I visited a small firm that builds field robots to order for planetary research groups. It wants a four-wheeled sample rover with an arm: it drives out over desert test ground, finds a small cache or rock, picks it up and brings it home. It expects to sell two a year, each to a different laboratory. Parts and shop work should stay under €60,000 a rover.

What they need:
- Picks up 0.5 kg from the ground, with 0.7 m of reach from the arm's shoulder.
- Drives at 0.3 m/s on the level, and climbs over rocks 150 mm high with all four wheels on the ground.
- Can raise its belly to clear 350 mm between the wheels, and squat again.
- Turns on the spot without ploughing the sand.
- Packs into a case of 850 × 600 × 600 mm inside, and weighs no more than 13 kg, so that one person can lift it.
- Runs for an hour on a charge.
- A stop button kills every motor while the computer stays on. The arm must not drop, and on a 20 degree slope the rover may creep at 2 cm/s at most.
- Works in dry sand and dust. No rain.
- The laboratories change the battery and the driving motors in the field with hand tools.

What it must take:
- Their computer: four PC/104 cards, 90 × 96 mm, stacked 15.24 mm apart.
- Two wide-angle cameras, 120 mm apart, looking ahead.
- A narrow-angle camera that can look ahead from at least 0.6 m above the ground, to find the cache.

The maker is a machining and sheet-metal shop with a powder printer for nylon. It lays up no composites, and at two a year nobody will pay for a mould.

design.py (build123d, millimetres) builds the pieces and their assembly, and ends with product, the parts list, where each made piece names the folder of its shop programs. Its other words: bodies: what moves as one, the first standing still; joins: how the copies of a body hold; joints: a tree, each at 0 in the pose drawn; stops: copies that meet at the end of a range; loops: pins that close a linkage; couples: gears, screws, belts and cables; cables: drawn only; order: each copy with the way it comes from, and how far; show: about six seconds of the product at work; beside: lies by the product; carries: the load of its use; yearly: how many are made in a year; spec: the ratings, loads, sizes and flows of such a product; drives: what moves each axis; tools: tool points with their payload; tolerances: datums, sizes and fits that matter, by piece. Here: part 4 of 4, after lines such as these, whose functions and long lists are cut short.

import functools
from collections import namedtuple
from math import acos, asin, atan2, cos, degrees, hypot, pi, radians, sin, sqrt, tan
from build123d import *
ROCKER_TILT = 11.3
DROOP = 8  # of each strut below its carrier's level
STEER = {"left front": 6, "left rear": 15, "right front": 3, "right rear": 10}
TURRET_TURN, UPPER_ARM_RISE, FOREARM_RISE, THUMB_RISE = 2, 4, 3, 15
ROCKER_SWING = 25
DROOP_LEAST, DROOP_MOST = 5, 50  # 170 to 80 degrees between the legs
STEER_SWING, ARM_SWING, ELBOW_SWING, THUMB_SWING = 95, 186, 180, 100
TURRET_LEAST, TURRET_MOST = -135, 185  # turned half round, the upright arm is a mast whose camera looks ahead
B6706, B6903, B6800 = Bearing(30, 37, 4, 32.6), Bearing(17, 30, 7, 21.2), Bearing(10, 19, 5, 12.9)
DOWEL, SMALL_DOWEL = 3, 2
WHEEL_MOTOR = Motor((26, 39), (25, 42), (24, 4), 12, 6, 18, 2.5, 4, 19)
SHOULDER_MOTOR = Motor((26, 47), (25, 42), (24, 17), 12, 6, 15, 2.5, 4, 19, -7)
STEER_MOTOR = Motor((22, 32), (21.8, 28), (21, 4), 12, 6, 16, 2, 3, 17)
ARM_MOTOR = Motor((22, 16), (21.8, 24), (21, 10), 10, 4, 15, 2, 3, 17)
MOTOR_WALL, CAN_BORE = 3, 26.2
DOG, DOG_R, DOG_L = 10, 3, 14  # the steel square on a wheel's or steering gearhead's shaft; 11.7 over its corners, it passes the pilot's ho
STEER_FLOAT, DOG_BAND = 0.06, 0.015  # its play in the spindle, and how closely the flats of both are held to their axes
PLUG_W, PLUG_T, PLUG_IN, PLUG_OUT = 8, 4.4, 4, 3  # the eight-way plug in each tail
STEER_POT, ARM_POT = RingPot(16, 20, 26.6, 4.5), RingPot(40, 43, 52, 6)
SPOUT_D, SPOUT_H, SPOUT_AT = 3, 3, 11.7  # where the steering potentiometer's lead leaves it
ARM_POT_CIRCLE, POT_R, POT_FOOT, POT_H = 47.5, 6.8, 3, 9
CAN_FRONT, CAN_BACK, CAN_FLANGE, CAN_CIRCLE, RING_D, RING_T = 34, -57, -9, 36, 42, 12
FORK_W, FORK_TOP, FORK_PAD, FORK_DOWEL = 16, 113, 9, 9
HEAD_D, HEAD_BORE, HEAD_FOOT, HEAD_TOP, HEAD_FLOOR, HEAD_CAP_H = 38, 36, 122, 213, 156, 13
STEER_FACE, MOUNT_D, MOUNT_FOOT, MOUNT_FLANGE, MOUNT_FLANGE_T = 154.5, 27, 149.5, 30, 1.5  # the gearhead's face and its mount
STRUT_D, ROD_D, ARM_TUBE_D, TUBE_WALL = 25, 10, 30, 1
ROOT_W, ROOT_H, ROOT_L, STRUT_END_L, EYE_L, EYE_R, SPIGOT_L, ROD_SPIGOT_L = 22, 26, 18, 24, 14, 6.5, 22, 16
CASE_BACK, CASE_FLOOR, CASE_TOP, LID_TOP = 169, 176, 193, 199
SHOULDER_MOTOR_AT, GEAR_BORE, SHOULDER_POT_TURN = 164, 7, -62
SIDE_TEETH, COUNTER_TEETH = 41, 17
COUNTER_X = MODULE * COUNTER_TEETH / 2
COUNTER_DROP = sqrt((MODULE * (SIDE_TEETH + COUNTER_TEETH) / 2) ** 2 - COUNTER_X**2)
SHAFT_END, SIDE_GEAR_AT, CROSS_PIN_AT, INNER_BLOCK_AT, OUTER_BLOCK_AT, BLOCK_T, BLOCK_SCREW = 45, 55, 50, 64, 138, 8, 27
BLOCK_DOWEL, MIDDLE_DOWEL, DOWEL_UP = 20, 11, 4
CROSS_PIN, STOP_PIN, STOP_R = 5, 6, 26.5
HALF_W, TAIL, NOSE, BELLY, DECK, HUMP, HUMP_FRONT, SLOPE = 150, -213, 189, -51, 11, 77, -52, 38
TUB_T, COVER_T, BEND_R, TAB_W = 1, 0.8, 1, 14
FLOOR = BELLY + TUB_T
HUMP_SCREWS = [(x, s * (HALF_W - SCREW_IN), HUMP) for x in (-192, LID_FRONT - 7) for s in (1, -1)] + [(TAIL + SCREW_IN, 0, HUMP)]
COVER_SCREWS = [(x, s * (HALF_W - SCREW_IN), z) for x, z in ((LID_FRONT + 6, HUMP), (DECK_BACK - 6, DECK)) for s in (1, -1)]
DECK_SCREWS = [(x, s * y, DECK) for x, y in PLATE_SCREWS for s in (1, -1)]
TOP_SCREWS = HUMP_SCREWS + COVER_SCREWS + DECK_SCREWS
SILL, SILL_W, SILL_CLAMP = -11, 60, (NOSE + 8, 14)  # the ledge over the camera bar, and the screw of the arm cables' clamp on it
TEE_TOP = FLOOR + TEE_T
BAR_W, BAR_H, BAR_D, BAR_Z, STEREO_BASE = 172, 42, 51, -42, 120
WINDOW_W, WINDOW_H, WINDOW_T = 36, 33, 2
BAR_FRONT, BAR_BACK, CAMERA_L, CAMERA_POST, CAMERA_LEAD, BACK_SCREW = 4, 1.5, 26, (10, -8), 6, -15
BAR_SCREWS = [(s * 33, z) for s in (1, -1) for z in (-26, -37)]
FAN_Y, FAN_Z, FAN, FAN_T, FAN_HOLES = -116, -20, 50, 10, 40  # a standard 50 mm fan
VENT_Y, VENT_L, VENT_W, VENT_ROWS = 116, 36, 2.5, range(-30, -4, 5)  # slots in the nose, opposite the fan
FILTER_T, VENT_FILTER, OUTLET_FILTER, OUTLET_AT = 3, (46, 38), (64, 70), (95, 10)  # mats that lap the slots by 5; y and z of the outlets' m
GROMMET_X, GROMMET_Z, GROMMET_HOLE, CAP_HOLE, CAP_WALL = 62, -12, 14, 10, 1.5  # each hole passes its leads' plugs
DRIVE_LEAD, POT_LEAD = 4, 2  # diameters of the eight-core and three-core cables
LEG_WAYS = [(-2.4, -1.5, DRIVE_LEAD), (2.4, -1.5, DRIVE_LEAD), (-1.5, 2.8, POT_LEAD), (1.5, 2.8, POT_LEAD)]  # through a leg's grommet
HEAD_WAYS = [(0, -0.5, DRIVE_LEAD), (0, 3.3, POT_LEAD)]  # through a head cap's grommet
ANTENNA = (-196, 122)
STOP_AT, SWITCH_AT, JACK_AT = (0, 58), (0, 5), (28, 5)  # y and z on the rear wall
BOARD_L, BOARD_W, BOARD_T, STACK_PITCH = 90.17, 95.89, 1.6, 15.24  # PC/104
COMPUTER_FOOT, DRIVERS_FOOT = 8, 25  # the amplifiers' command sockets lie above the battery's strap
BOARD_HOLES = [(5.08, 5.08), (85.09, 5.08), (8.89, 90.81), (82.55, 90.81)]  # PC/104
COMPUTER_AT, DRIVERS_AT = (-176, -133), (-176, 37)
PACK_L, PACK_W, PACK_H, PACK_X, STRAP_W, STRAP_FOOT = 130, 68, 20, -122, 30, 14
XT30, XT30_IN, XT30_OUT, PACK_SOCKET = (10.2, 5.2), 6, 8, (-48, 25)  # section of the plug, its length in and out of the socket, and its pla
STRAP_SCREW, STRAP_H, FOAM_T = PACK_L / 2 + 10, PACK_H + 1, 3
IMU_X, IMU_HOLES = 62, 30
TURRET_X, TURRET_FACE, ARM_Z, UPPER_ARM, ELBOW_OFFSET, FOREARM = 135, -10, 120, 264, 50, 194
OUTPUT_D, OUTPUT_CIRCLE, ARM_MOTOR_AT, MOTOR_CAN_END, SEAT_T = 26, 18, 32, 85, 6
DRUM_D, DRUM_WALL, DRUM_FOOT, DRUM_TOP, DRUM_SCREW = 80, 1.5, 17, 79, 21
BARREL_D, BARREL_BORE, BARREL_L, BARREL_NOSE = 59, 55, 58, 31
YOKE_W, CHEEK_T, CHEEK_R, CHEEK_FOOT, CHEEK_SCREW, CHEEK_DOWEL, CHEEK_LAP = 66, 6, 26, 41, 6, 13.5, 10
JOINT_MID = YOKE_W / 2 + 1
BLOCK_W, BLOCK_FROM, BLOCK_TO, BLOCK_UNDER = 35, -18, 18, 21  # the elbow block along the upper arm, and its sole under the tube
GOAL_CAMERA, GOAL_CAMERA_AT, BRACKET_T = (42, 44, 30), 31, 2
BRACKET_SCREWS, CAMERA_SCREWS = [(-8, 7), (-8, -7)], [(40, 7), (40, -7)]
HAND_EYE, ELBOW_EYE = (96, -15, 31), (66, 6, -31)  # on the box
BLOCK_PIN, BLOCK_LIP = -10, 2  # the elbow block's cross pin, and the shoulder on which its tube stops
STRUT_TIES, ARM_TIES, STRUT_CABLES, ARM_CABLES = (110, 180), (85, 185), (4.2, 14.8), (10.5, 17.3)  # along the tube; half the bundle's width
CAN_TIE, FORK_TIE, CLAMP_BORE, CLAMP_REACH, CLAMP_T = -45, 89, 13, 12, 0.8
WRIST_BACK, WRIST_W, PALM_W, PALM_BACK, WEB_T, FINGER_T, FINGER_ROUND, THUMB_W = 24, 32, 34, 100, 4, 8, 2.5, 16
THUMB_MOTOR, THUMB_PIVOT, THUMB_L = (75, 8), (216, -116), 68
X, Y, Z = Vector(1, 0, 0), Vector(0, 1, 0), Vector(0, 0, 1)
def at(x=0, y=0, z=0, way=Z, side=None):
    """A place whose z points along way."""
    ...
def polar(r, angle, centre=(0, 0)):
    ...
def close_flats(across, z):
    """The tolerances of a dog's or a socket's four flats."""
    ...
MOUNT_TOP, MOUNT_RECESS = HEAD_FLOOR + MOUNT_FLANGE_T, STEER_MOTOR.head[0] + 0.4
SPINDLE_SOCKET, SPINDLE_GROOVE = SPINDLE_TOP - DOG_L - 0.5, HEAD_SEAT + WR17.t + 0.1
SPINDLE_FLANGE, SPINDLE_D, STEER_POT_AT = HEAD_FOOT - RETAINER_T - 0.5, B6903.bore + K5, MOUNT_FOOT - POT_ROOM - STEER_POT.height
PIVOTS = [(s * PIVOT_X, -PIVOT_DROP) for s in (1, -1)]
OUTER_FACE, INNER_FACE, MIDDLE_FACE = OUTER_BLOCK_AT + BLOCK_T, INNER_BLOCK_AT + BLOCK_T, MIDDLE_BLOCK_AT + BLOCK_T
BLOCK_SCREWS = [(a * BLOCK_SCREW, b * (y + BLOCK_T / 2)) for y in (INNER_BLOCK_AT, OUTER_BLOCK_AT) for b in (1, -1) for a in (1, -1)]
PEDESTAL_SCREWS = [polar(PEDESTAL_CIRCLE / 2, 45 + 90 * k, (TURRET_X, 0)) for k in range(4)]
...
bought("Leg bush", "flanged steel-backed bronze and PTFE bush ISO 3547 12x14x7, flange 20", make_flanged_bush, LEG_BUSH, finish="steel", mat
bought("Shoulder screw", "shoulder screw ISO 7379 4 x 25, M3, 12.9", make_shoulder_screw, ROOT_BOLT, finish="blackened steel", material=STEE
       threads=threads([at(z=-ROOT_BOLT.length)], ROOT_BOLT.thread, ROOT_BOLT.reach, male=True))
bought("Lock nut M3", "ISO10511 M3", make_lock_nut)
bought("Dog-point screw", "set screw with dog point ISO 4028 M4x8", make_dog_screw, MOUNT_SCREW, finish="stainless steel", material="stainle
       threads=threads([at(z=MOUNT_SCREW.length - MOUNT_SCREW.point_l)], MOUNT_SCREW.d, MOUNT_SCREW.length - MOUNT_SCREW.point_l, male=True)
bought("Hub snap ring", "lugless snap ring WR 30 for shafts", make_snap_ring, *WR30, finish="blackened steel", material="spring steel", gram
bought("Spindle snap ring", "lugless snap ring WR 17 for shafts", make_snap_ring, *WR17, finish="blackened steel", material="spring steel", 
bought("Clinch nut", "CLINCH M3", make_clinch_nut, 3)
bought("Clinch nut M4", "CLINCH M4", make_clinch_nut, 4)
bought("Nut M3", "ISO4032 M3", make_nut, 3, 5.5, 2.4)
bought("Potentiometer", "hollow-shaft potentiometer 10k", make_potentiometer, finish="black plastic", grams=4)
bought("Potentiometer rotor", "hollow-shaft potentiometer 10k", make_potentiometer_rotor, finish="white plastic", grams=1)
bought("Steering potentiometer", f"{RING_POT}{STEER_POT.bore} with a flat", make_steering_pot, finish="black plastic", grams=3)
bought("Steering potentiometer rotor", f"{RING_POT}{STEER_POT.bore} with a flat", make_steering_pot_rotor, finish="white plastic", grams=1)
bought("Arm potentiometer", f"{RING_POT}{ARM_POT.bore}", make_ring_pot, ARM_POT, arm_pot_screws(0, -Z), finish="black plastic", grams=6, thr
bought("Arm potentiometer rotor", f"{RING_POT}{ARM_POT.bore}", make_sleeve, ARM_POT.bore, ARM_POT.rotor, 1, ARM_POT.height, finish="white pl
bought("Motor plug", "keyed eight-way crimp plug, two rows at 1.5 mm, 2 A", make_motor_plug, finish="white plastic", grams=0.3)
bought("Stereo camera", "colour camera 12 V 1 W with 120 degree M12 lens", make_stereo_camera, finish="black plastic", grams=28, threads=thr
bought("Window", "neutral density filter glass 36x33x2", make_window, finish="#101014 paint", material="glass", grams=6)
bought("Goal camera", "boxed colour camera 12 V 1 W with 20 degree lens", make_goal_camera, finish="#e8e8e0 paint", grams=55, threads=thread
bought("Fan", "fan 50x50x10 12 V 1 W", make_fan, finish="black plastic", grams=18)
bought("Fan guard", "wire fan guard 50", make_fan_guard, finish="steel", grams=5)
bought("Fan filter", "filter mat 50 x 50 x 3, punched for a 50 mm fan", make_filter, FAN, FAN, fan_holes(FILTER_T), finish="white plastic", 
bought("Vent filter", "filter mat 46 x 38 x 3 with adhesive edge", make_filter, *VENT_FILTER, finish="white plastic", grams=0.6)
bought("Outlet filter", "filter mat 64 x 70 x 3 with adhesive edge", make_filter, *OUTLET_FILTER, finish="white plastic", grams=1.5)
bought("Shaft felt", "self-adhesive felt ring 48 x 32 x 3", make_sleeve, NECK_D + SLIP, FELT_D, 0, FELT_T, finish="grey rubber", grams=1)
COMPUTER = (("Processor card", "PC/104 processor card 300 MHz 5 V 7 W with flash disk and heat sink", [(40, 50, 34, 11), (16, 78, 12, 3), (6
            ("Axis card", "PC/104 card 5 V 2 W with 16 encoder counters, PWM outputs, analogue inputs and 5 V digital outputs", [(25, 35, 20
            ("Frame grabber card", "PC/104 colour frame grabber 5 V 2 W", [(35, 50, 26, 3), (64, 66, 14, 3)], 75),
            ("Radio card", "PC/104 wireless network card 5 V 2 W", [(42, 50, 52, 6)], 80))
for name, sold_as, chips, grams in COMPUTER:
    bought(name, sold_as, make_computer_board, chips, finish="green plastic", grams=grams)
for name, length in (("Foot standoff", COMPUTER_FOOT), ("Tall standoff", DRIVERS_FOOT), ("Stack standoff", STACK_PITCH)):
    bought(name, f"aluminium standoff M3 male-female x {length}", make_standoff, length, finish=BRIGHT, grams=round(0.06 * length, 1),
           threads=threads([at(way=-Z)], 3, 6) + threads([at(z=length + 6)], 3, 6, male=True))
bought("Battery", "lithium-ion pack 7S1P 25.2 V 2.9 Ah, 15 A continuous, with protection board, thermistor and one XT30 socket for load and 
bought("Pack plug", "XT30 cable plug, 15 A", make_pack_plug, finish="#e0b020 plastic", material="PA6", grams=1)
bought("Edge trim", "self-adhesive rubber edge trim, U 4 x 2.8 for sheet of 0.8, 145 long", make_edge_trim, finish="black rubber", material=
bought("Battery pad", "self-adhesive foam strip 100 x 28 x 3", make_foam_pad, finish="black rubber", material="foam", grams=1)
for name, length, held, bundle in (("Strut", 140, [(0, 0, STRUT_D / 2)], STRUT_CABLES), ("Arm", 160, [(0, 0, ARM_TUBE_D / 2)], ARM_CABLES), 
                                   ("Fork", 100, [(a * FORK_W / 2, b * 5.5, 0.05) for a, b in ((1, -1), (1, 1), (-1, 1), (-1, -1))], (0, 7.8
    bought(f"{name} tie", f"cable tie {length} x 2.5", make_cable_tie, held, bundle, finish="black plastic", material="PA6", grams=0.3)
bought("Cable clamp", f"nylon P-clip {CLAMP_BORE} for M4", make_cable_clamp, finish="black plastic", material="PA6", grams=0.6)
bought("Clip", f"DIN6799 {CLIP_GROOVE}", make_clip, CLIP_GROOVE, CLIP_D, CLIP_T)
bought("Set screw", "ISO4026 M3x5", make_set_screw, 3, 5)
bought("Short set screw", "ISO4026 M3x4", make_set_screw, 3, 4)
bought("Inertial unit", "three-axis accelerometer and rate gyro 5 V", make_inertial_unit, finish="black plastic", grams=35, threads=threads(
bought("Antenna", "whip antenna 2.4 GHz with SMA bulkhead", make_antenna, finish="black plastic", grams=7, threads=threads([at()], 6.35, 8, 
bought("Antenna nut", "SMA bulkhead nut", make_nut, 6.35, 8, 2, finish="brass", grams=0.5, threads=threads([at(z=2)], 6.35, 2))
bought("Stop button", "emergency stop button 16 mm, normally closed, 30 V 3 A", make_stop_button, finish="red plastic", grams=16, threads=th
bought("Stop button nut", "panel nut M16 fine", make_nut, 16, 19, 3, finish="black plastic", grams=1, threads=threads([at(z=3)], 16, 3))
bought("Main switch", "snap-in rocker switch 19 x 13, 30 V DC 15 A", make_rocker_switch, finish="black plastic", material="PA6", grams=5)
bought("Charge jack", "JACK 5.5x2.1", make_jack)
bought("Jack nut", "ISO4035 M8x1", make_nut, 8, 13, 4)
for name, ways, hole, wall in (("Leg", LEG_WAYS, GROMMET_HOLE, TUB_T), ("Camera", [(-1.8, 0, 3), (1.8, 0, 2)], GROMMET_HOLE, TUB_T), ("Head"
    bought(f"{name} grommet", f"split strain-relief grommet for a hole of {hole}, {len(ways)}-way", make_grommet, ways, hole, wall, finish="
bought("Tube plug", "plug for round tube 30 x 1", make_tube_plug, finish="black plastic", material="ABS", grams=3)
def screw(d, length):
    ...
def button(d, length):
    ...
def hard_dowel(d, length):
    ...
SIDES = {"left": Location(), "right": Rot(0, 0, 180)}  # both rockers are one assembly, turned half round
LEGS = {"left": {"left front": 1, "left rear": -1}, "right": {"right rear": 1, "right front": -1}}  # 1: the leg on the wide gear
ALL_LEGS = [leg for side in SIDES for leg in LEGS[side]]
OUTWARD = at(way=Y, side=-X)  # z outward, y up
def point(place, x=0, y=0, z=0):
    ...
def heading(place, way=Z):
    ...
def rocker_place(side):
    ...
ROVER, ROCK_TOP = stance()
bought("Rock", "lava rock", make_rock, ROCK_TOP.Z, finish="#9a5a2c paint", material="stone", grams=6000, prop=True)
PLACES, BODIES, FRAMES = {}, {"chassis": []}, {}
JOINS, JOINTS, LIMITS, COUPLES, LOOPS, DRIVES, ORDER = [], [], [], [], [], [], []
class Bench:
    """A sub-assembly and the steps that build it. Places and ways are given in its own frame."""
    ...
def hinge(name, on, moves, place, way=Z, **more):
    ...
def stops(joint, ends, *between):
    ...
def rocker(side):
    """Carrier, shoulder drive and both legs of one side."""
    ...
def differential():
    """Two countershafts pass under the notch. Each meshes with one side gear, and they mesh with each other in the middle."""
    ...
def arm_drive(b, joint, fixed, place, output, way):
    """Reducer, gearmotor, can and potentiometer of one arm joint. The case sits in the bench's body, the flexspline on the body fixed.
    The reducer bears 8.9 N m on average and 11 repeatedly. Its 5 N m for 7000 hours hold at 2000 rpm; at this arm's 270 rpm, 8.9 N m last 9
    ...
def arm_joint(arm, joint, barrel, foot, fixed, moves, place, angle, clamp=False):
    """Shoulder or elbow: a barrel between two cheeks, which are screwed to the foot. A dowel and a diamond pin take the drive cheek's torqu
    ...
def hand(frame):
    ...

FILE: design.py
def arm():
    base = ROVER * Pos(TURRET_X, 0, 0)
    b, turn = Bench("arm", base * Rot(0, 0, TURRET_TURN), "turret"), Rot(0, 0, -TURRET_TURN)
    shoulder = at(0, JOINT_MID, ARM_Z, -Y)
    upper = shoulder * Rot(0, 0, 180 - UPPER_ARM_RISE)
    elbow = upper * Pos(UPPER_ARM, -ELBOW_OFFSET) * Rot(0, 0, 180)
    fore = elbow * Rot(0, 0, UPPER_ARM_RISE + FOREARM_RISE)
    ends = [TURRET_LEAST - TURRET_TURN, TURRET_MOST - TURRET_TURN]
    hinge("turret", "chassis", "turret", base * Pos(0, 0, ARM_Z), range=ends, after={"arm shoulder": 60, "elbow": 120})
    hinge("arm shoulder", "turret", "upper arm", b.frame * shoulder * Pos(0, 0, JOINT_MID), -Z, range=[0, ARM_SWING], after={"elbow": 150})
    hinge("elbow", "upper arm", "forearm", b.frame * elbow * Pos(0, 0, JOINT_MID), range=[0, ELBOW_SWING])
    plate = b.put("Turret plate")
    arm_drive(b, "turret", "chassis", Pos(0, 0, TURRET_FACE), turn * Pos(0, 0, TURRET_FACE), Z)
    stops("turret", ends, plate, b.put("Pedestal", turn, -Z, body="chassis"))
    b.each(screw(3, 8), [turn * p for p in OUTPUT_SCREWS(TURRET_FACE - 3, -Z)], travel=50, body="chassis")
    b.each(screw(2, 8), [turn * p for p in arm_pot_screws(TURRET_FACE - 3, -Z)], travel=50, body="chassis")
    drum = b.put("Turret drum", travel=80)
    b.each(button(3, 6), drum_screws(DRUM_D))
    barrel = arm_joint(b, "arm shoulder", "Shoulder barrel", drum, "turret", "upper arm", shoulder, 180 - UPPER_ARM_RISE, clamp=True)
    tube = b.put("Upper arm tube", upper * at(BARREL_NOSE, 0, JOINT_MID, X), body="upper arm", glue=barrel)
    b.cross_pin(DOWEL, ARM_TUBE_D, upper * at(BARREL_NOSE + SPIGOT_L / 2, 0, JOINT_MID, X), barrel, "upper arm")
    block = b.put("Elbow block", upper * at(UPPER_ARM, 0, JOINT_MID, X, Z), travel=50, body="upper arm", glue=tube)
    b.cross_pin(DOWEL, BLOCK_W, upper * at(UPPER_ARM + BLOCK_PIN, 0, JOINT_MID, X), block, "upper arm")
    b.put("Tube plug", upper * at(UPPER_ARM + BLOCK_TO, 0, JOINT_MID, X), body="upper arm", glue=tube)
    c = Bench("goal camera", b.frame * upper * at(UPPER_ARM, BLOCK_UNDER + BRACKET_T, JOINT_MID, -Y), "upper arm")
    c.put("Goal camera")
    c.put("Camera bracket")
    c.each(button(3, 6), [at(*p, BRACKET_T) for p in CAMERA_SCREWS])
    b.mount(c, -Z, 20)
    b.each(button(3, 8), [b.frame.inverse() * c.frame * at(*p, 0, -Z) for p in BRACKET_SCREWS], body="upper arm")
    b.tie("Arm tie", [upper * at(x, 0, JOINT_MID, X, -Y) for x in ARM_TIES], tube, "upper arm")
    leftward = elbow * Pos(0, 0, 2 * JOINT_MID) * Rot(0, 180, 0)  # the elbow's motor points to the left, the shoulder's to the right
    barrel = arm_joint(b, "elbow", "Elbow barrel", block, "upper arm", "forearm", leftward, 180 - UPPER_ARM_RISE - FOREARM_RISE)
    tube = b.put("Forearm tube", fore * at(BARREL_NOSE, 0, JOINT_MID, X), body="forearm", glue=barrel)
    b.cross_pin(DOWEL, ARM_TUBE_D, fore * at(BARREL_NOSE + SPIGOT_L / 2, 0, JOINT_MID, X), barrel, "forearm")
    b.put("Forearm box", fore * Pos(0, 0, JOINT_MID), X, 135, "forearm", glue=tube)
    gripper, wrist = hand(b.frame * fore * Pos(FOREARM, 0, JOINT_MID))
    b.mount(gripper, X, 30)
    JOINS.append([wrist, tube, "glue"])
    b.cross_pin(DOWEL, ARM_TUBE_D, fore * at(FOREARM - WRIST_BACK - SPIGOT_L / 2, 0, JOINT_MID, X), wrist, "forearm")
    FRAMES.update({"turret": b.frame, "upper arm": b.frame * upper, "forearm": gripper.frame})
    return b


def stack(b, corner, standoff, foot, cards):
    """Four PC/104 cards on standoffs."""
    holes = [(corner[0] + x, corner[1] + y) for x, y in BOARD_HOLES]
    for k, card in enumerate(cards):
        z = card_level(k, foot)
        b.each("Stack standoff" if k else standoff, [Pos(*c, z - (STACK_PITCH if k else foot)) for c in holes], travel=130)
        if not k:
            b.each(button(3, 6), [at(*c, BELLY, -Z) for c in holes])
        b.put(card, Pos(*corner, z), travel=130)
    b.each("Nut M3", [Pos(*c, z + BOARD_T) for c in holes], travel=80)


def card_level(k, foot=DRIVERS_FOOT):
    return FLOOR + foot + k * (STACK_PITCH + BOARD_T)


def rover():
    b = Bench("rover", ROVER, "chassis")
    FRAMES["chassis"] = ROVER
    tub = b.put("Tub")
    b.each("Clinch nut", [at(x, y, z - COVER_T - TUB_T, -Z) for x, y, z in TOP_SCREWS], travel=8, press=tub)
    b.put("Clinch nut M4", at(*SILL_CLAMP, SILL - TUB_T, -Z), travel=8, press=tub)
    b.each("Clinch nut", [Pos(PACK_X + x, y, FLOOR) for x, y in HATCH_SCREWS], travel=8, press=tub)
    b.each("Leg grommet", [at(k * GROMMET_X, s * HALF_W, GROMMET_Z, Y * s, X * -s) for s in (1, -1) for k in (1, -1)], travel=10, snap=tub)
    b.each("Camera grommet", [at(NOSE, s * STEREO_BASE / 2, BAR_Z + CAMERA_LEAD, X) for s in (1, -1)], travel=10, snap=tub)
    b.each("Shaft felt", [at(0, s * HALF_W, 0, Y * s) for s in (1, -1)], travel=10, glue=tub)
    b.put("Vent filter", at(NOSE - TUB_T, VENT_Y, (VENT_ROWS[0] + VENT_ROWS[-1]) / 2, -X), travel=20, then=[Y * -30, Z * 80], glue=tub)
    b.each("Outlet filter", [at(TAIL + TUB_T, s * OUTLET_AT[0], OUTLET_AT[1], X) for s in (1, -1)], travel=20, then=[Z * 130], glue=tub)
    t = Bench("load tee", ROVER, "chassis")
    tee = t.put("Load tee")
    for pair in TEE_PAIRS:
        t.pin_pair(DOWEL, 10, [Pos(*c, TEE_TOP + DOWEL_UP - 10) for c in pair], tee)
    b.mount(t, Z, 55)
    gears, parts = differential()
    b.mount(gears, Z, 130)
    below = lambda places: [at(*c, BELLY, -Z) for c in places]
    b.each(button(3, 16), below(BLOCK_SCREWS[:4] + MIDDLE_SCREWS))
    mesh, pins = {}, []
    for k, side in enumerate(SIDES):
        frame, body = SIDES[side] * OUTWARD, f"{side} rocker"
        o = Bench(f"{side} outer block", ROVER * frame, "chassis")
        inner = o.bearing("6706", Pos(0, 0, OUTER_FACE - B6706.width), Z, body, "chassis", o.put("Outer block"))[0]
        b.mount(o, Y, 130)
        b.each(button(3, 16), below(BLOCK_SCREWS[4 + 2 * k : 6 + 2 * k]))
        hinge(body, "chassis", body, ROVER * frame, -Z)
        turn = Rot(0, 0, parts[side][2] - ROCKER_TILT)
        mesh[side] = b.put("Side gear", frame * turn, heading(turn.inverse(), Vector(COUNTER_X, COUNTER_DROP).normalized()), 80, body)
        legs, shaft = rocker(side)
        b.mount(legs, Z, 170)
        JOINS.append([inner, shaft, "press"])
        pins.append(b.put(hard_dowel(CROSS_PIN, 55), frame * Rot(0, 0, -ROCKER_TILT) * at(-27.5, 0, CROSS_PIN_AT, X), Z * (1 if k == 0 else -1), 60, body, press=mesh[side], glue=mesh[side]))
    next(j for j in JOINTS if j["name"] == "left rocker").update(range=[-ROCKER_SWING - ROCKER_TILT, ROCKER_SWING - ROCKER_TILT], holds_by="load")
    (left_middle, left_outer), (right_middle, right_outer) = parts["left"][1], parts["right"][1]
    COUPLES.extend([{"follows": "left countershaft", "drive": "left rocker", "ratio": SIDE_TEETH / COUNTER_TEETH, "between": [left_outer, mesh["left"]]},
                    {"follows": "right countershaft", "drive": "left countershaft", "ratio": 1, "between": [right_middle, left_middle]},
                    {"follows": "right rocker", "drive": "right countershaft", "ratio": COUNTER_TEETH / SIDE_TEETH, "between": [mesh["right"], right_outer]}])
    for s, pin in zip((1, -1), parts["left"][3]):
        stops("left rocker", [s * ROCKER_SWING - ROCKER_TILT], pins[0], pin)

    bar, back = (Bench(name, ROVER * at(NOSE, 0, BAR_Z, X), "chassis") for name in ("camera bar", "camera back"))
    bar.each("Window", [Pos(x, 0, BAR_D - WINDOW_T) for x in LENSES], glue=bar.put("Camera bar"))
    back.put("Camera back")
    for x in LENSES:
        back.put("Stereo camera", Pos(x, 0, CAMERA_BACK))
        back.each(screw(2, 8), camera_screws(x, CAMERA_BACK - 4))
    bar.mount(back, -Z, 50)
    bar.each(button(3, 6), [at(*c, 0, -Z) for c in BACK_SCREWS])
    b.mount(bar, Z, 20)
    b.each(screw(3, 8), [at(NOSE - TUB_T, *c, -X) for c in BAR_SCREWS], travel=12, then=[Z * 80])
    b.put("Fan", at(NOSE - TUB_T - FAN_T, FAN_Y, FAN_Z, X), -Z, 20, then=[Y * 30, Z * 80])
    b.put("Fan filter", at(NOSE, FAN_Y, FAN_Z, X))
    b.put("Fan guard", at(NOSE + FILTER_T, FAN_Y, FAN_Z, X))
    b.each(button(3, 20), [at(NOSE + FILTER_T + 1.2, *c, X) for c in FAN_SCREWS])
    b.each("Nut M3", [at(NOSE - TUB_T - FAN_T, *c, -X) for c in FAN_SCREWS], travel=10, then=[Y * 20, Z * 80])
    b.put("Inertial unit", Pos(IMU_X, 0, TEE_TOP), travel=60)
    b.each(button(3, 16), below(IMU_SCREWS))
    b.put("Battery strap", at(PACK_X, 0, FLOOR + STRAP_H, -Z), -Z, 40)
    b.each(button(3, 6), below(STRAP_SCREWS))
    b.each("Nut M3", [Pos(*c, FLOOR + TUB_T) for c in STRAP_SCREWS])
    stack(b, COMPUTER_AT, "Foot standoff", COMPUTER_FOOT, [card[0] for card in COMPUTER])
    stack(b, DRIVERS_AT, "Tall standoff", DRIVERS_FOOT, 2 * ["Leg amplifier board"] + ["Arm amplifier board", "Power board"])
    b.put("Stop button", at(TAIL, *STOP_AT, -X))
    b.put("Stop button nut", at(TAIL + TUB_T, *STOP_AT, X))
    b.put("Main switch", at(TAIL, *SWITCH_AT, -X), snap=tub)
    b.put("Charge jack", at(TAIL, *JACK_AT, -X))
    b.put("Jack nut", at(TAIL + TUB_T, *JACK_AT, X), travel=15)
    cover = Bench("cover", ROVER, "chassis")
    cover.put("Notch liner", way=-Z, travel=80, glue=cover.put("Cover"))
    b.mount(cover, Z, 80)
    b.each(button(3, 6), [at(*c) for c in COVER_SCREWS])
    b.mount(arm(), Z, 70)
    b.each(button(3, 16), below(PEDESTAL_SCREWS))
    seat = Pos(*SILL_CLAMP, SILL) * Rot(0, 0, 90)
    b.put("Cable clamp", seat, travel=3, then=[X * 60])
    b.put(button(4, 8), seat * Pos(0, 0, 2 * CLAMP_T), travel=12, then=[Y * 30, X * 60])
    for s, side in zip((1, -1), SIDES):
        d = Bench(f"{side} deck plate", ROVER * at(z=DECK - COVER_T / 2, way=Z * s), "chassis")
        d.put("Edge trim", way=(X - Y).normalized(), travel=15, glue=d.put("Deck plate"))
        b.mount(d, Z * s, 50, then=[Y * s * 200])
    b.each(button(3, 6), [at(*c) for c in DECK_SCREWS])
    lid = Bench("hump lid", ROVER, "chassis")
    lid.put("Hump lid")
    lid.put("Antenna", Pos(*ANTENNA, HUMP))
    lid.put("Antenna nut", at(*ANTENNA, HUMP - COVER_T, -Z))
    b.mount(lid, Z, 4, then=[X * 80, Z * 13, Y * 320])
    b.each(button(3, 6), [at(*c) for c in HUMP_SCREWS])
    pack = Bench("battery", ROVER * Pos(PACK_X, 0, BELLY), "chassis")
    cells = pack.put("Battery")
    pack.put("Battery pad", Pos(0, 0, PACK_H), glue=cells)
    pack.put("Pack plug", Pos(*PACK_SOCKET, PACK_H), travel=10, press=cells)
    b.mount(pack, -Z, 40)
    b.put("Battery hatch", Pos(PACK_X, 0, BELLY - TUB_T), -Z)
    b.each(button(3, 6), [at(PACK_X + x, y, BELLY - TUB_T, -Z) for x, y in HATCH_SCREWS])
    b.put("Rock", ROVER.inverse() * Pos(ROCK_TOP.X, ROCK_TOP.Y, 0), -Y, 200)
    ORDER.extend(b.steps)


rover()


# ======== Wiring
# Pack 25.2 V (24 V nominal), 15 A -> XT30 plug -> 15 A fuse on the power board -> main switch. The lead has a loop, so the pack is unplugged below the belly.
# Charge jack, 29.4 V 1.5 A -> its own plug on the power board -> 3 A fuse -> diode -> 15 A fuse -> pack. The jack is dead without its charger.
# 24 V run line, 0.5 A: 1 A fuse -> stop button -> watchdog's transistor -> latching relay -> the coils of relays and brakes, on their live side.
#   A short to the tub anywhere on it blows its fuse and stops the rover.
#   Watchdog and start pulse are on the power board. The axis card gives each a 5 V output: a beat at least every 0.1 s, and after a stop one edge to latch again.
# 24 V motor rail, 9.1 A with every bridge at its limit: through two 16 A relays in series -> three amplifier boards, each with a 30 V suppressor.
#   The first charges the rail through the latching relay's second contact and a 25 ohm PTC, which also feed the second's coil: every path has two breaks.
#   The card reads the run line, the first relay and the rail, and so knows of a stop, and of a contact that has stuck.
# Without the run line the five brakes fall in, and a relay on each leg board lays 10 ohms across its wheels' motors: on 20 degrees the rover creeps at under 1 cm/s.
# 5 V, 2.9 A of 5 A: converter on the power board -> PC/104 stack -> encoders, potentiometers and inertial unit. 12 V, 0.5 A: converter -> cameras and fan.
# Each drive has one eight-core cable (motor, brake, encoder), plugged into the motor and into its own socket on an amplifier board: a bridge limited to the current of that drive's peak torque, and for a brake a switch with a 5 V input.
#   A leg board for each side: shoulder, front steering, front wheel, rear steering, rear wheel. The arm board: turret, arm shoulder, elbow, gripper.
# Ten potentiometers give their joints' angles at switching on: four steering, two shoulders, three in the arm, and the differential. The gripper opens to its stop.
# A ribbon takes each board's commands and encoder counts to the axis card, which also reads the potentiometers, by a three-core lead each, and the inertial unit.
# Each of the three cameras has a 12 V lead from the power board and a coaxial cable to the frame grabber; the antenna goes to the radio card.

CABLES, BIGHT = [], 16  # the radius on which a lead doubles back
LEG_AMPS, ARM_AMPS = (0.5, 0.25, 1.5, 0.25, 1.5), (0.28, 0.28, 0.28, 0.25)
SOCKETS = [16 + 16 * k for k in range(5)]  # along the amplifier boards' front edge
SOCKET_UP, PLUG_DEPTH, RIBBON_AT, SUPPLY_AT = BOARD_T + 4, 6, 45, 70
POWER_PLUGS = {"pack": 17.5, "switch": 33, "motors 1": 51.5, "motors 2": 65, "motors 3": 78.5}  # along the power board's rear edge
SIDE_PLUGS = {"stop": 15.5, "charger": 26}  # along its right edge
OUTLETS = {"computer": 24, "watchdog": 52, "fan": 66, "cameras": 76}  # along its front edge
ARM_BUNDLE = {"turret": (2.1, -2.1), "shoulder": (-2.1, -2.1), "elbow": (2.1, 2.1), "gripper": (-2.1, 2.1),
              "video": (0, 5), "camera": (-5, 0), "elbow angle": (5, 0), "shoulder angle": (0, -5)}  # in the turret's clamp: to the left, and up
ARM_ROW = ("elbow", "elbow angle", "gripper", "video", "camera", "shoulder")  # under the upper arm's ties


def on(body, x, y, z, way=None):
    frame = FRAMES[body]
    return body, point(frame, x, y, z), way and heading(frame, way)


def inside(x, y, z, way=None):
    return on("chassis", x, y, z, way)


def smoothed(stations):
    """Where a station gives no way, the cable runs smoothly from the one before to the one after."""
    for k, (body, p, way) in enumerate(stations):
        before, after = stations[max(k - 1, 0)][1], stations[min(k + 1, len(stations) - 1)][1]
        yield body, p, way or sum((v.normalized() for v in (p - before, after - p) if v.length), Vector()).normalized()


def cable(d, *stations, finish="black rubber"):
    CABLES.append({"d": d, "finish": finish, "through": [[body, list(p), list(way)] for body, p, way in smoothed(stations)]})


def bent(station, toward, angle, radius=BIGHT):
    """An arc that starts at a station. toward is in its body's frame."""
    body, p, way = station
    side = heading(FRAMES[body], toward)
    return [(body, p + (way * sin(a) + side * (1 - cos(a))) * radius, way * cos(a) + side * sin(a)) for a in map(radians, range(0, angle + 1, 30))]


def strand(stations, left, a, b):
    """One cable of a bundle: a to the left of the first station, and b above it."""
    laid = []
    for body, p, way in smoothed(stations):
        left = (left - way * left.dot(way)).normalized()
        laid.append((body, p + left * a + way.cross(left) * b, way))
    return laid


def socket(board, k):
    return inside(DRIVERS_AT[0] + BOARD_L - PLUG_DEPTH, DRIVERS_AT[1] + SOCKETS[k], card_level(board) + SOCKET_UP, X)


def card_edge(level, y):
    return inside(COMPUTER_AT[0] + BOARD_L, COMPUTER_AT[1] + y, card_level(level, COMPUTER_FOOT) + SOCKET_UP, X)


def backward(station):
    return station[0], station[1], station[2] and -station[2]


def to_left_side(k):
    """From the axis card's k-th analogue input across the body, behind the differential."""
    return [card_edge(1, 40 + 3 * k), inside(-54 + 2.2 * k, -50, -22, Y), inside(-54 + 2.2 * k, 58, -22, Y)]


def leg_grommet(side, leg, way):
    """Forward under the half-shaft if the leg is a front one, and out through the wall."""
    s, f, (a, b, _) = (1 if side == "left" else -1), (1 if "front" in leg else -1), LEG_WAYS[way]
    under = [inside(x, s * 108 + a, b - 28, X) for x in (-30, 35)] if f > 0 else []
    return [*under, *(inside(f * GROMMET_X - s * a, s * y, GROMMET_Z + b, Y * s) for y in (HALF_W - 8, HALF_W + 5))]


def leg_cables(side, leg, board, first):
    """To one steering motor, its potentiometer, and one wheel: a loop under the strut's root, and one round the steering head."""
    right, z, k = side == "right", card_level(board) + SOCKET_UP, "rear" in leg
    strut, head, fork, s = f"{leg} strut", f"{leg} head", f"{leg} fork", LEGS[side][leg]

    def amplifier(n):
        lane = -76 + 4.2 * n
        return [socket(board, n), *([inside(lane, DRIVERS_AT[1] + SOCKETS[n] - 18, z, -Y), inside(lane, -70, z, -Y)] if right else [])]

    def along(down):
        loop = [on(strut, s * (26 + down), -40, 20 - down), on(strut, s * (54 + down), -34, 48), on(strut, s * (28 + down), -22, 80 + down)]
        return [*loop, *(on(strut, s * down, -STRUT_CABLES[1], z, Z) for z in (STRUT_TIES[0] - 4, STRUT_TIES[1] + 4))]

    def over_head(way, out):
        x, y, _ = HEAD_WAYS[way]
        return [on(head, 46 + out, s * 20, 184), on(head, 32 + out, s * 18, 226), on(head, 12, s * 6 + y, 244 + out), on(head, x, y, HEAD_TOP + HEAD_CAP_H + 3, -Z)]

    tail = STEER_FACE + motor_length(STEER_MOTOR)
    cable(DRIVE_LEAD, *amplifier(first), *leg_grommet(side, leg, s < 0), *along(-STRUT_CABLES[0]), *over_head(0, 0), on(head, *HEAD_WAYS[0][:2], tail + PLUG_OUT, -Z))
    cable(POT_LEAD, *([card_edge(1, 22 + 3 * k), inside(-60, -114, -18)] if right else to_left_side(k)), *leg_grommet(side, leg, 2), *along(0), *over_head(1, -3.2),
          on(head, *HEAD_WAYS[1][:2], tail + 4, -Z), on(head, 0, 8, tail + 2, Y), on(head, 1, 12.5, tail - 3, -Z), on(head, 10.3, 10.3, 190), on(head, 12.4, 0, MOUNT_TOP + 6, -Z),
          on(head, SPOUT_AT + 0.4, 0, STEER_POT_AT + STEER_POT.height + SPOUT_H, -Z))
    cable(DRIVE_LEAD, *amplifier(first + 1), *leg_grommet(side, leg, s > 0), *along(STRUT_CABLES[0]),
          on(head, 40, s * 30, 160), on(head, 6, s * 46, 176), on(head, -26, s * 58, 156), on(fork, 0, 120, -60), *(on(fork, 0, FORK_TIE + y, -52.3, -Y) for y in (6, -6)),
          on(fork, 0, 58, -44), on(fork, 0, 34, -31), on(fork, 0, 16.8, CAN_TIE + 2, -Z), on(fork, 0, 21, -64, -Z), on(fork, 0, 10, -76, -Y), on(fork, 0, 0, CAN_BACK - 7, Z),
          on(fork, 0, 0, CAN_FRONT - MOTOR_WALL - motor_length(WHEEL_MOTOR) - PLUG_OUT, Z))
    if s < 0:
        FRAMES[f"{side} carrier"] = ROVER * rocker_place(side) * OUTWARD
        pot = lambda x, y, way=None: (f"{side} rocker", *on(f"{side} carrier", PIVOTS[0][0] + x, PIVOTS[0][1] + y, CASE_BACK - POT_H + 3, way)[1:])
        cable(POT_LEAD, *([card_edge(1, 28), inside(-60, -110, -18)] if right else to_left_side(2)), *leg_grommet(side, leg, 3), pot(52, 28), pot(34, 40), pot(17, 22), pot(POT_R, 0, -X))


def arm_run(name):
    """Forward under the left half-shaft to the clamp on the sill, and from there in a rolling loop round the turret's right side to the turret's clamp."""
    clamp = (-YOKE_W / 2 - CHEEK_T - CLAMP_BORE / 2 - CLAMP_T, ARM_Z - CHEEK_FOOT + CHEEK_LAP / 2 + CLAMP_REACH)
    sill = [inside(SILL_CLAMP[0] - CLAMP_REACH, SILL_CLAMP[1] + k, SILL + CLAMP_BORE / 2 + CLAMP_T, -Y) for k in (8, -8)]
    middle = [inside(-35, 90, -29, X), inside(60, 88, -29), inside(132, 80, -22), inside(172, 54, -9), *sill, inside(183, -22, 7), inside(171, -52, 25), inside(136, -78, 27),
              on("turret", -48, -82, 34), on("turret", -78, -68, 58), on("turret", -68, -52, 87), on("turret", -32, *clamp, X), on("turret", 0, *clamp, X)]
    a, b = ARM_BUNDLE[name]
    return [backward(station) for station in strand([backward(station) for station in smoothed(middle)][::-1], heading(FRAMES["turret"], Y), a, -b)[::-1]]


def arm_row(name):
    return ARM_CABLES[0] * (2 * ARM_ROW.index(name) / (len(ARM_ROW) - 1) - 1)


def up_the_arm(name, last_tie=ARM_TIES[1]):
    """Half round the shoulder's motor can, from which it unwinds as the arm rises, and along the upper arm."""
    (a, b), row = ARM_BUNDLE[name], arm_row(name)
    r, out = CHEEK_FOOT - CHEEK_LAP / 2 - CLAMP_REACH - b, JOINT_MID + YOKE_W / 2 + CHEEK_T + CLAMP_BORE / 2 + CLAMP_T - a
    return [*arm_run(name), on("turret", r, JOINT_MID - out, ARM_Z, Z), on("upper arm", 0, -r, out, X), on("upper arm", 36, row / 2 - 17, out - 4),
            *(on("upper arm", x, row, JOINT_MID + ARM_CABLES[1], X) for x in (ARM_TIES[0] - 6, last_tie + 6))]

def wire_up():
    for board, side in enumerate(SIDES):
        s, z = (1 if side == "left" else -1), card_level(board) + SOCKET_UP
        for leg in LEGS[side]:
            leg_cables(side, leg, board, 1 if "front" in leg else 3)
        FRAMES[f"{side} rocker"] = ROVER * rocker_place(side)
        cable(DRIVE_LEAD, socket(board, 0), inside(-66, 44 if s > 0 else 30, z), inside(-30, s * 18, -6),
              *(on(f"{side} rocker", 0, y, SHOULDER_MOTOR.socket, Y) for y in (SHAFT_END - 4, SHOULDER_MOTOR_AT - motor_length(SHOULDER_MOTOR) - PLUG_OUT)))

    tail, end, rim = ARM_MOTOR_AT + motor_length(ARM_MOTOR) + PLUG_OUT, MOTOR_CAN_END + 6, ARM_POT.outside / 2
    red, green, blue = "red rubber", "#3f6a3a rubber", "#8fb8d8 rubber"
    cable(DRIVE_LEAD, socket(2, 0), *arm_run("turret"), on("turret", 26, -42, 92), on("turret", 36, -20, 87), on("turret", 24, -2, 86), on("turret", 8, 0, 87, -X),
          on("turret", 0, 0, TURRET_FACE + end - 1, -Z), on("turret", 0, 0, TURRET_FACE + tail, -Z))
    *run, tied = up_the_arm("shoulder", ARM_TIES[0])
    cable(DRIVE_LEAD, socket(2, 1), *run, *bent(tied, Z, 180), *bent(on("upper arm", BIGHT, 0, end + BIGHT, -X), -Z, 90), on("upper arm", 0, 0, tail, -Z))
    clear, (x, y, z) = YOKE_W / 2 + CHEEK_T + 9, ELBOW_EYE
    fore = lambda x, y, z, way=None: on("forearm", x - FOREARM, y, z, way)  # from the elbow's axis
    cable(DRIVE_LEAD, socket(2, 2), *up_the_arm("elbow"), on("upper arm", UPPER_ARM - 48, -19, JOINT_MID + 2), on("upper arm", UPPER_ARM - 35, -21, JOINT_MID - 33),
          on("upper arm", UPPER_ARM, 24 - ELBOW_OFFSET, JOINT_MID - clear), on("upper arm", UPPER_ARM + 23, -ELBOW_OFFSET, JOINT_MID - clear), fore(0, 23, -clear, X), fore(34, 14, -42),
          fore(x - 6, y, z, X), *bent(fore(x + 6, y, z, X), -Z, 180), *bent(fore(BIGHT, 0, JOINT_MID - end - BIGHT, -X), Z, 90), fore(0, 0, JOINT_MID - tail, Z))
    cable(DRIVE_LEAD, socket(2, 3), *up_the_arm("gripper"), on("upper arm", UPPER_ARM - 42, -8, JOINT_MID + 36), on("upper arm", UPPER_ARM, 26 - ELBOW_OFFSET, JOINT_MID + clear),
          on("upper arm", UPPER_ARM + 22, -ELBOW_OFFSET, JOINT_MID + clear + 3), on("forearm", -FOREARM, 22, clear, X), on("forearm", 44 - FOREARM, 4, 42),
          *(on("forearm", HAND_EYE[0] + k - FOREARM, *HAND_EYE[1:], X) for k in (-10, 6)), on("forearm", -10, -26, 36), on("forearm", 40, -12, 60), on("forearm", THUMB_MOTOR[0] - 12, THUMB_MOTOR[1] - 3, 70),
          on("forearm", *THUMB_MOTOR, WEB_FACE + motor_length(STEER_MOTOR) + PLUG_OUT, -Z), finish=blue)
    cable(POT_LEAD, *to_left_side(3), inside(-30, 90, -38, X), inside(60, 86, -38), inside(TURRET_X - 12, 48, -12), inside(TURRET_X, rim, TURRET_FACE + 4, -Y))
    cable(POT_LEAD, *to_left_side(4), *arm_run("shoulder angle"), on("turret", 30, -42, 88), on("turret", 42, -10, 84), on("turret", 34, 26, 89),
          on("turret", rim / sqrt(2), JOINT_MID - 3, ARM_Z - rim / sqrt(2), (Z - X).normalized()))
    cable(POT_LEAD, *to_left_side(5), *up_the_arm("elbow angle"), on("upper arm", UPPER_ARM - 40, -16, 2 * JOINT_MID - 3), on("upper arm", *polar(rim, 140, (UPPER_ARM, -ELBOW_OFFSET)), 2 * JOINT_MID - 3))

    level = card_level(3) + SOCKET_UP
    outlet = lambda name: inside(DRIVERS_AT[0] + BOARD_L - PLUG_DEPTH, DRIVERS_AT[1] + OUTLETS[name], level, X)
    plug = lambda name: inside(DRIVERS_AT[0] + PLUG_DEPTH, DRIVERS_AT[1] + POWER_PLUGS[name], level, -X)
    goal = lambda name, y: [*up_the_arm(name), on("upper arm", UPPER_ARM - 24, y - 4, JOINT_MID + 8), on("upper arm", UPPER_ARM + GOAL_CAMERA_AT - GOAL_CAMERA[0] / 2, y, JOINT_MID, X)]
    stereo = lambda s, gap: [inside(-30, s * (120 + gap), -24, X), inside(60, s * (116 + gap), -30),
                             *(inside(x, s * STEREO_BASE / 2 + gap, BAR_Z + CAMERA_LEAD, X) for x in (NOSE - 14, NOSE + CAMERA_BACK))]
    cable(3, card_edge(2, 70), inside(-48, -30, -4), inside(-46, 60, -14), *goal("video", 40), finish=green)
    cable(3, card_edge(2, 40), *stereo(-1, -1.8))
    cable(3, card_edge(2, 54), inside(-52, -40, 0), inside(-52, 70, -8), *stereo(1, -1.8))
    cable(2, outlet("cameras"), inside(-62, 102, 4), *goal("camera", 44), finish=green)
    cable(2, outlet("cameras"), inside(-66, 70, level + 8, -Y), inside(-62, -70, level, -Y), inside(-48, -112, -8), *stereo(-1, 1.8), finish=red)
    cable(2, outlet("cameras"), inside(-62, 116, 8), *stereo(1, 1.8), finish=red)
    cable(3, outlet("computer"), inside(-70, 35, level, -Y), inside(-70, -35, -10), backward(card_edge(0, 72)), finish=red)
    cable(3, outlet("watchdog"), inside(-66, 55, level + 4, -Y), inside(-64, -36, 8), backward(card_edge(1, 75)))
    cable(2, outlet("fan"), inside(-60, 66, level + 12, -Y), inside(-58, -60, level + 4, -Y), inside(-42, -94, -6), inside(-22, -98, -26, X), inside(40, -98, -28, X), inside(150, FAN_Y, FAN_Z, X),
          inside(NOSE - TUB_T - FAN_T, FAN_Y, FAN_Z, X), finish=red)
    cable(POT_LEAD, *to_left_side(6), inside(-20, 98, -20), inside(COUNTER_X + 6, INNER_FACE + 18, -22), inside(COUNTER_X + 7, INNER_FACE + 9, -25, -Y))
    cable(2, card_edge(1, 66), inside(-36, -32, -18, X), inside(30, -32, -18, X), inside(IMU_X - 6, -20, TEE_TOP + 10, Y))
    cable(2, card_edge(3, 30), inside(-72, -90, 36), inside(-110, -20, 56), inside(ANTENNA[0] + 14, ANTENNA[1] - 14, 58), inside(*ANTENNA, HUMP - 8, Z))
    for board in range(3):
        x, z = DRIVERS_AT[0] + RIBBON_AT, card_level(board) + SOCKET_UP
        cable(1, inside(x, DRIVERS_AT[1] + 4, z, -Y), inside(x, DRIVERS_AT[1] - 12, z, -Y), inside(x, COMPUTER_AT[1] + BOARD_W, card_level(1, COMPUTER_FOOT) + BOARD_T + board, -Y), finish="grey rubber")
        cable(3, plug(f"motors {board + 1}"), inside(DRIVERS_AT[0] - 22 + 4 * board, DRIVERS_AT[1] + SUPPLY_AT + 6 * (board - 1), (level + z) / 2),
              inside(DRIVERS_AT[0] + PLUG_DEPTH, DRIVERS_AT[1] + SUPPLY_AT, z, X), finish=red)
    cable(5, inside(PACK_X + PACK_SOCKET[0], PACK_SOCKET[1], BELLY + PACK_H + XT30_OUT, Z), inside(-164, 16, 2), inside(-148, -6, 22), inside(-152, -36, 32), inside(-184, -40, 34),
          inside(-204, -10, level, Y), *bent(inside(-204, DRIVERS_AT[1] + POWER_PLUGS["pack"] - BIGHT, level, Y), X, 90), backward(plug("pack")), finish=red)
    cable(2, plug("pack"), inside(-204, 50, 6), inside(-205, 12, -30), inside(*STRAP_SCREWS[1], FLOOR + TUB_T + 1, X), finish=green)  # grounds the tub under the strap's nut; its ring lug is left out
    cable(5, plug("switch"), *bent(inside(-188, DRIVERS_AT[1] + POWER_PLUGS["switch"], level, -X), Z, 180), inside(-158, 54, 60), inside(-142, 24, 42), inside(-156, 4, 12),
          inside(TAIL + 17, *SWITCH_AT, -X), finish=red)
    beside = lambda name: inside(DRIVERS_AT[0] + SIDE_PLUGS[name], DRIVERS_AT[1] + PLUG_DEPTH, level, -Y)
    cable(3, beside("stop"), inside(-160, 20, 38), inside(-168, 4, 54), inside(TAIL + 26, *STOP_AT, -X))
    cable(3, beside("charger"), inside(-152, 24, 22), inside(-172, 27, 7), inside(TAIL + 13, *JACK_AT, -X), finish=red)


wire_up()


def copies(piece):
    shape = SHAPES[piece]()
    return [place * shape for place in PLACES[piece]]


if __name__ == "__main__":
    assembly = Compound(children=[
        *copies("Rim"),  # Rim
        *copies("Cleat"),  # Cleat
        *copies("Drive dog"),  # Drive dog
        *copies("Hub"),  # Hub
        *copies("Hub cap"),  # Hub cap
        *copies("Drive can"),  # Drive can
        *copies("Drive can cap"),  # Drive can cap
        *copies("Motor can cap"),  # Motor can cap
        *copies("Fork"),  # Fork
        *copies("Steering housing"),  # Steering housing
        *copies("Motor mount"),  # Motor mount
        *copies("Head cap"),  # Head cap
        *copies("Bearing retainer"),  # Bearing retainer
        *copies("Bearing spacer"),  # Bearing spacer
        *copies("Spindle"),  # Spindle
        *copies("Link pin"),  # Link pin
        *copies("Strut"),  # Strut
        *copies("Front strut root"),  # Front strut root
        *copies("Rear strut root"),  # Rear strut root
        *copies("Strut end"),  # Strut end
        *copies("Rod"),  # Rod
        *copies("Rod eye"),  # Rod eye
        *copies("Rod stud"),  # Rod stud
        *copies("Carrier"),  # Carrier
        *copies("Carrier lid"),  # Carrier lid
        *copies("Wide leg gear"),  # Wide leg gear
        *copies("Narrow leg gear"),  # Narrow leg gear
        *copies("Drive pinion"),  # Drive pinion
        *copies("Half-shaft"),  # Half-shaft
        *copies("Side gear"),  # Side gear
        *copies("Counter pinion"),  # Counter pinion
        *copies("Countershaft"),  # Countershaft
        *copies("Outer block"),  # Outer block
        *copies("Inner block"),  # Inner block
        *copies("Middle block"),  # Middle block
        *copies("Load tee"),  # Load tee
        *copies("Tub"),  # Tub
        *copies("Cover"),  # Cover
        *copies("Hump lid"),  # Hump lid
        *copies("Deck plate"),  # Deck plate
        *copies("Notch liner"),  # Notch liner
        *copies("Battery strap"),  # Battery strap
        *copies("Battery hatch"),  # Battery hatch
        *copies("Camera bar"),  # Camera bar
        *copies("Camera back"),  # Camera back
        *copies("Leg amplifier board"),  # Leg amplifier board
        *copies("Arm amplifier board"),  # Arm amplifier board
        *copies("Power board"),  # Power board
        *copies("Pedestal"),  # Pedestal
        *copies("Turret plate"),  # Turret plate
        *copies("Turret drum"),  # Turret drum
        *copies("Motor can"),  # Motor can
        *copies("Shoulder barrel"),  # Shoulder barrel
        *copies("Elbow barrel"),  # Elbow barrel
        *copies("Drive cheek"),  # Drive cheek
        *copies("Bearing cheek"),  # Bearing cheek
        *copies("Upper arm tube"),  # Upper arm tube
        *copies("Forearm tube"),  # Forearm tube
        *copies("Elbow block"),  # Elbow block
        *copies("Camera bracket"),  # Camera bracket
        *copies("Forearm box"),  # Forearm box
        *copies("Wrist"),  # Wrist
        *copies("Palm"),  # Palm
        *copies("Finger"),  # Finger
        *copies("Thumb"),  # Thumb
        *copies("Crank"),  # Crank
        *copies("Crank bridge"),  # Crank bridge
        *copies("Push rod"),  # Push rod
        *copies("Thumb pin"),  # Thumb pin
        *copies("Crank pin"),  # Crank pin
        *copies("Lever pin"),  # Lever pin
        *copies("Wheel gearmotor"),  # Wheel gearmotor
        *copies("Wheel gearmotor shaft"),  # Wheel gearmotor shaft
        *copies("Shoulder gearmotor"),  # Shoulder gearmotor
        *copies("Shoulder gearmotor shaft"),  # Shoulder gearmotor shaft
        *copies("Small gearmotor"),  # Small gearmotor
        *copies("Small gearmotor shaft"),  # Small gearmotor shaft
        *copies("Arm gearmotor"),  # Arm gearmotor
        *copies("Arm gearmotor shaft"),  # Arm gearmotor shaft
        *copies("Bearing 6706 inner"),  # Bearing 6706 inner
        *copies("Bearing 6706 outer"),  # Bearing 6706 outer
        *copies("Bearing 6903 inner"),  # Bearing 6903 inner
        *copies("Bearing 6903 outer"),  # Bearing 6903 outer
        *copies("Bearing 6800 inner"),  # Bearing 6800 inner
        *copies("Bearing 6800 outer"),  # Bearing 6800 outer
        *copies("Reducer case"),  # Reducer case
        *copies("Flexspline"),  # Flexspline
        *copies("Wave generator"),  # Wave generator
        *copies("Bush"),  # Bush
        *copies("Strut bush"),  # Strut bush
        *copies("Leg bush"),  # Leg bush
        *copies("Shoulder screw"),  # Shoulder screw
        *copies("Lock nut M3"),  # Lock nut M3
        *copies("Dog-point screw"),  # Dog-point screw
        *copies("Hub snap ring"),  # Hub snap ring
        *copies("Spindle snap ring"),  # Spindle snap ring
        *copies("Clinch nut"),  # Clinch nut
        *copies("Clinch nut M4"),  # Clinch nut M4
        *copies("Nut M3"),  # Nut M3
        *copies("Potentiometer"),  # Potentiometer
        *copies("Potentiometer rotor"),  # Potentiometer rotor
        *copies("Steering potentiometer"),  # Steering potentiometer
        *copies("Steering potentiometer rotor"),  # Steering potentiometer rotor
        *copies("Arm potentiometer"),  # Arm potentiometer
        *copies("Arm potentiometer rotor"),  # Arm potentiometer rotor
        *copies("Motor plug"),  # Motor plug
        *copies("Stereo camera"),  # Stereo camera
        *copies("Window"),  # Window
        *copies("Goal camera"),  # Goal camera
        *copies("Fan"),  # Fan
        *copies("Fan guard"),  # Fan guard
        *copies("Fan filter"),  # Fan filter
        *copies("Vent filter"),  # Vent filter
        *copies("Outlet filter"),  # Outlet filter
        *copies("Shaft felt"),  # Shaft felt
        *copies("Processor card"),  # Processor card
        *copies("Axis card"),  # Axis card
        *copies("Frame grabber card"),  # Frame grabber card
        *copies("Radio card"),  # Radio card
        *copies("Foot standoff"),  # Foot standoff
        *copies("Tall standoff"),  # Tall standoff
        *copies("Stack standoff"),  # Stack standoff
        *copies("Battery"),  # Battery
        *copies("Pack plug"),  # Pack plug
        *copies("Edge trim"),  # Edge trim
        *copies("Battery pad"),  # Battery pad
        *copies("Strut tie"),  # Strut tie
        *copies("Arm tie"),  # Arm tie
        *copies("Can tie"),  # Can tie
        *copies("Fork tie"),  # Fork tie
        *copies("Cable clamp"),  # Cable clamp
        *copies("Clip"),  # Clip
        *copies("Set screw"),  # Set screw
        *copies("Short set screw"),  # Short set screw
        *copies("Inertial unit"),  # Inertial unit
        *copies("Antenna"),  # Antenna
        *copies("Antenna nut"),  # Antenna nut
        *copies("Stop button"),  # Stop button
        *copies("Stop button nut"),  # Stop button nut
        *copies("Main switch"),  # Main switch
        *copies("Charge jack"),  # Charge jack
        *copies("Jack nut"),  # Jack nut
        *copies("Leg grommet"),  # Leg grommet
        *copies("Camera grommet"),  # Camera grommet
        *copies("Head grommet"),  # Head grommet
        *copies("Cap grommet"),  # Cap grommet
        *copies("Tube plug"),  # Tube plug
        *copies("Rock"),  # Rock
        *copies("Dowel 3x10"),  # Dowel 3x10
        *copies("Diamond pin 3x10"),  # Diamond pin 3x10
        *copies("Hard dowel 2x12"),  # Hard dowel 2x12
        *copies("Hard dowel 6x26"),  # Hard dowel 6x26
        *copies("Cap screw M2.5x16"),  # Cap screw M2.5x16
        *copies("Button screw M3x16"),  # Button screw M3x16
        *copies("Button screw M3x20"),  # Button screw M3x20
        *copies("Cap screw M2.5x6"),  # Cap screw M2.5x6
        *copies("Cap screw M3x8"),  # Cap screw M3x8
        *copies("Button screw M3x12"),  # Button screw M3x12
        *copies("Cap screw M4x30"),  # Cap screw M4x30
        *copies("Dowel 3x26"),  # Dowel 3x26
        *copies("Dowel 2x10"),  # Dowel 2x10
        *copies("Cap screw M2x6"),  # Cap screw M2x6
        *copies("Dowel 3x8"),  # Dowel 3x8
        *copies("Diamond pin 3x8"),  # Diamond pin 3x8
        *copies("Cap screw M2x8"),  # Cap screw M2x8
        *copies("Countersunk screw M5x16"),  # Countersunk screw M5x16
        *copies("Cap screw M2.5x10"),  # Cap screw M2.5x10
        *copies("Cap screw M3x12"),  # Cap screw M3x12
        *copies("Cap screw M3x16"),  # Cap screw M3x16
        *copies("Hard dowel 5x55"),  # Hard dowel 5x55
        *copies("Button screw M3x6"),  # Button screw M3x6
        *copies("Cap screw M3x14"),  # Cap screw M3x14
        *copies("Button screw M4x16"),  # Button screw M4x16
        *copies("Button screw M4x12"),  # Button screw M4x12
        *copies("Button screw M4x8"),  # Button screw M4x8
        *copies("Dowel 3x30"),  # Dowel 3x30
        *copies("Dowel 3x35"),  # Dowel 3x35
        *copies("Button screw M3x8"),  # Button screw M3x8
        *copies("Dowel 2x8"),  # Dowel 2x8
        *copies("Diamond pin 2x8"),  # Diamond pin 2x8
        *copies("Cap screw M3x10"),  # Cap screw M3x10
        *copies("Cap screw M2.5x30"),  # Cap screw M2.5x30
    ])

product = {
    "name": "Sample Return Rover",
    "yearly": 2,
    "pieces": PIECES,
    "bodies": BODIES,
    "joins": JOINS,  # glue is epoxy in the tubes, cleat slots and sheet laps, and retaining compound on the gearheads' shafts, the arm's ring potentiometers and the differential's pins
    "joints": JOINTS,
    "stops": LIMITS,
    "loops": LOOPS,
    "couples": COUPLES,
    "drives": DRIVES,
    "tools": [{"on": "Finger-1", "at": list(point(FRAMES["forearm"], 212, -185, 0)), "payload_kg": 0.5}],
    "tolerances": {"Drive dog": {"datums": [[0, DOG / 2 - 1, 0], [-STEER_MOTOR.shaft / 2, 0, DOG_L / 2]], "features": close_flats(DOG, DOG_L / 2)},
                   "Spindle": {"datums": [[-FORK_DOWEL, 0, FORK_TOP], [SPINDLE_D / 2, 0, HEAD_FOOT + B6903.width / 2]], "features": close_flats(DOG + STEER_FLOAT, SPINDLE_SOCKET + DOG_L / 2)}},
    "cables": CABLES,
    "order": ORDER,
    "beside": ["Rock-1"],
    "show": [
        {"move": {f"{leg} steering": (35 if "front" in leg else -35) - STEER[leg] for leg in ALL_LEGS}, "seconds": 0.8},
        {"move": {"arm shoulder": 85, "elbow": 40, **{f"{leg} wheel": 180 for leg in ALL_LEGS}}, "seconds": 1.2},
        {"move": {"arm shoulder": 170, "elbow": 130, "turret": -25, **{f"{side} shoulder": DROOP_LEAST - DROOP for side in SIDES}}, "seconds": 1.2},
        {"move": {"arm shoulder": 170, "elbow": 130, "turret": -25, "gripper": 85}, "seconds": 0.6},
        {"move": {"arm shoulder": 86, "elbow": 165, "turret": -25, "gripper": 85, **{f"{side} shoulder": 0 for side in SIDES}}, "seconds": 1},
        {"move": {"arm shoulder": 86, "elbow": 165, "turret": 180 - TURRET_TURN, "gripper": 85}, "seconds": 1.4},
    ],
    "carries": [{"on": ["Finger-1", "Finger-2"], "newtons": 5}],
    "spec": {
        "grams": 10000,
        "volts": 24,
        "run_hours": 1,  # 73 Wh at about 55 W
        "work": [{"drive": "gripper", "by": "motor", "out": "thumb", "travel": THUMB_SWING, "newtons": 1500, "rated": 2500}],
        "loads": [{"joint": "left front wheel", "newton_metres": 5}, {"joint": "left front steering", "newton_metres": 2.5},
                  {"joint": "left shoulder", "newton_metres": 12.5}, {"joint": "arm shoulder", "newton_metres": 8.9}],
    },
}
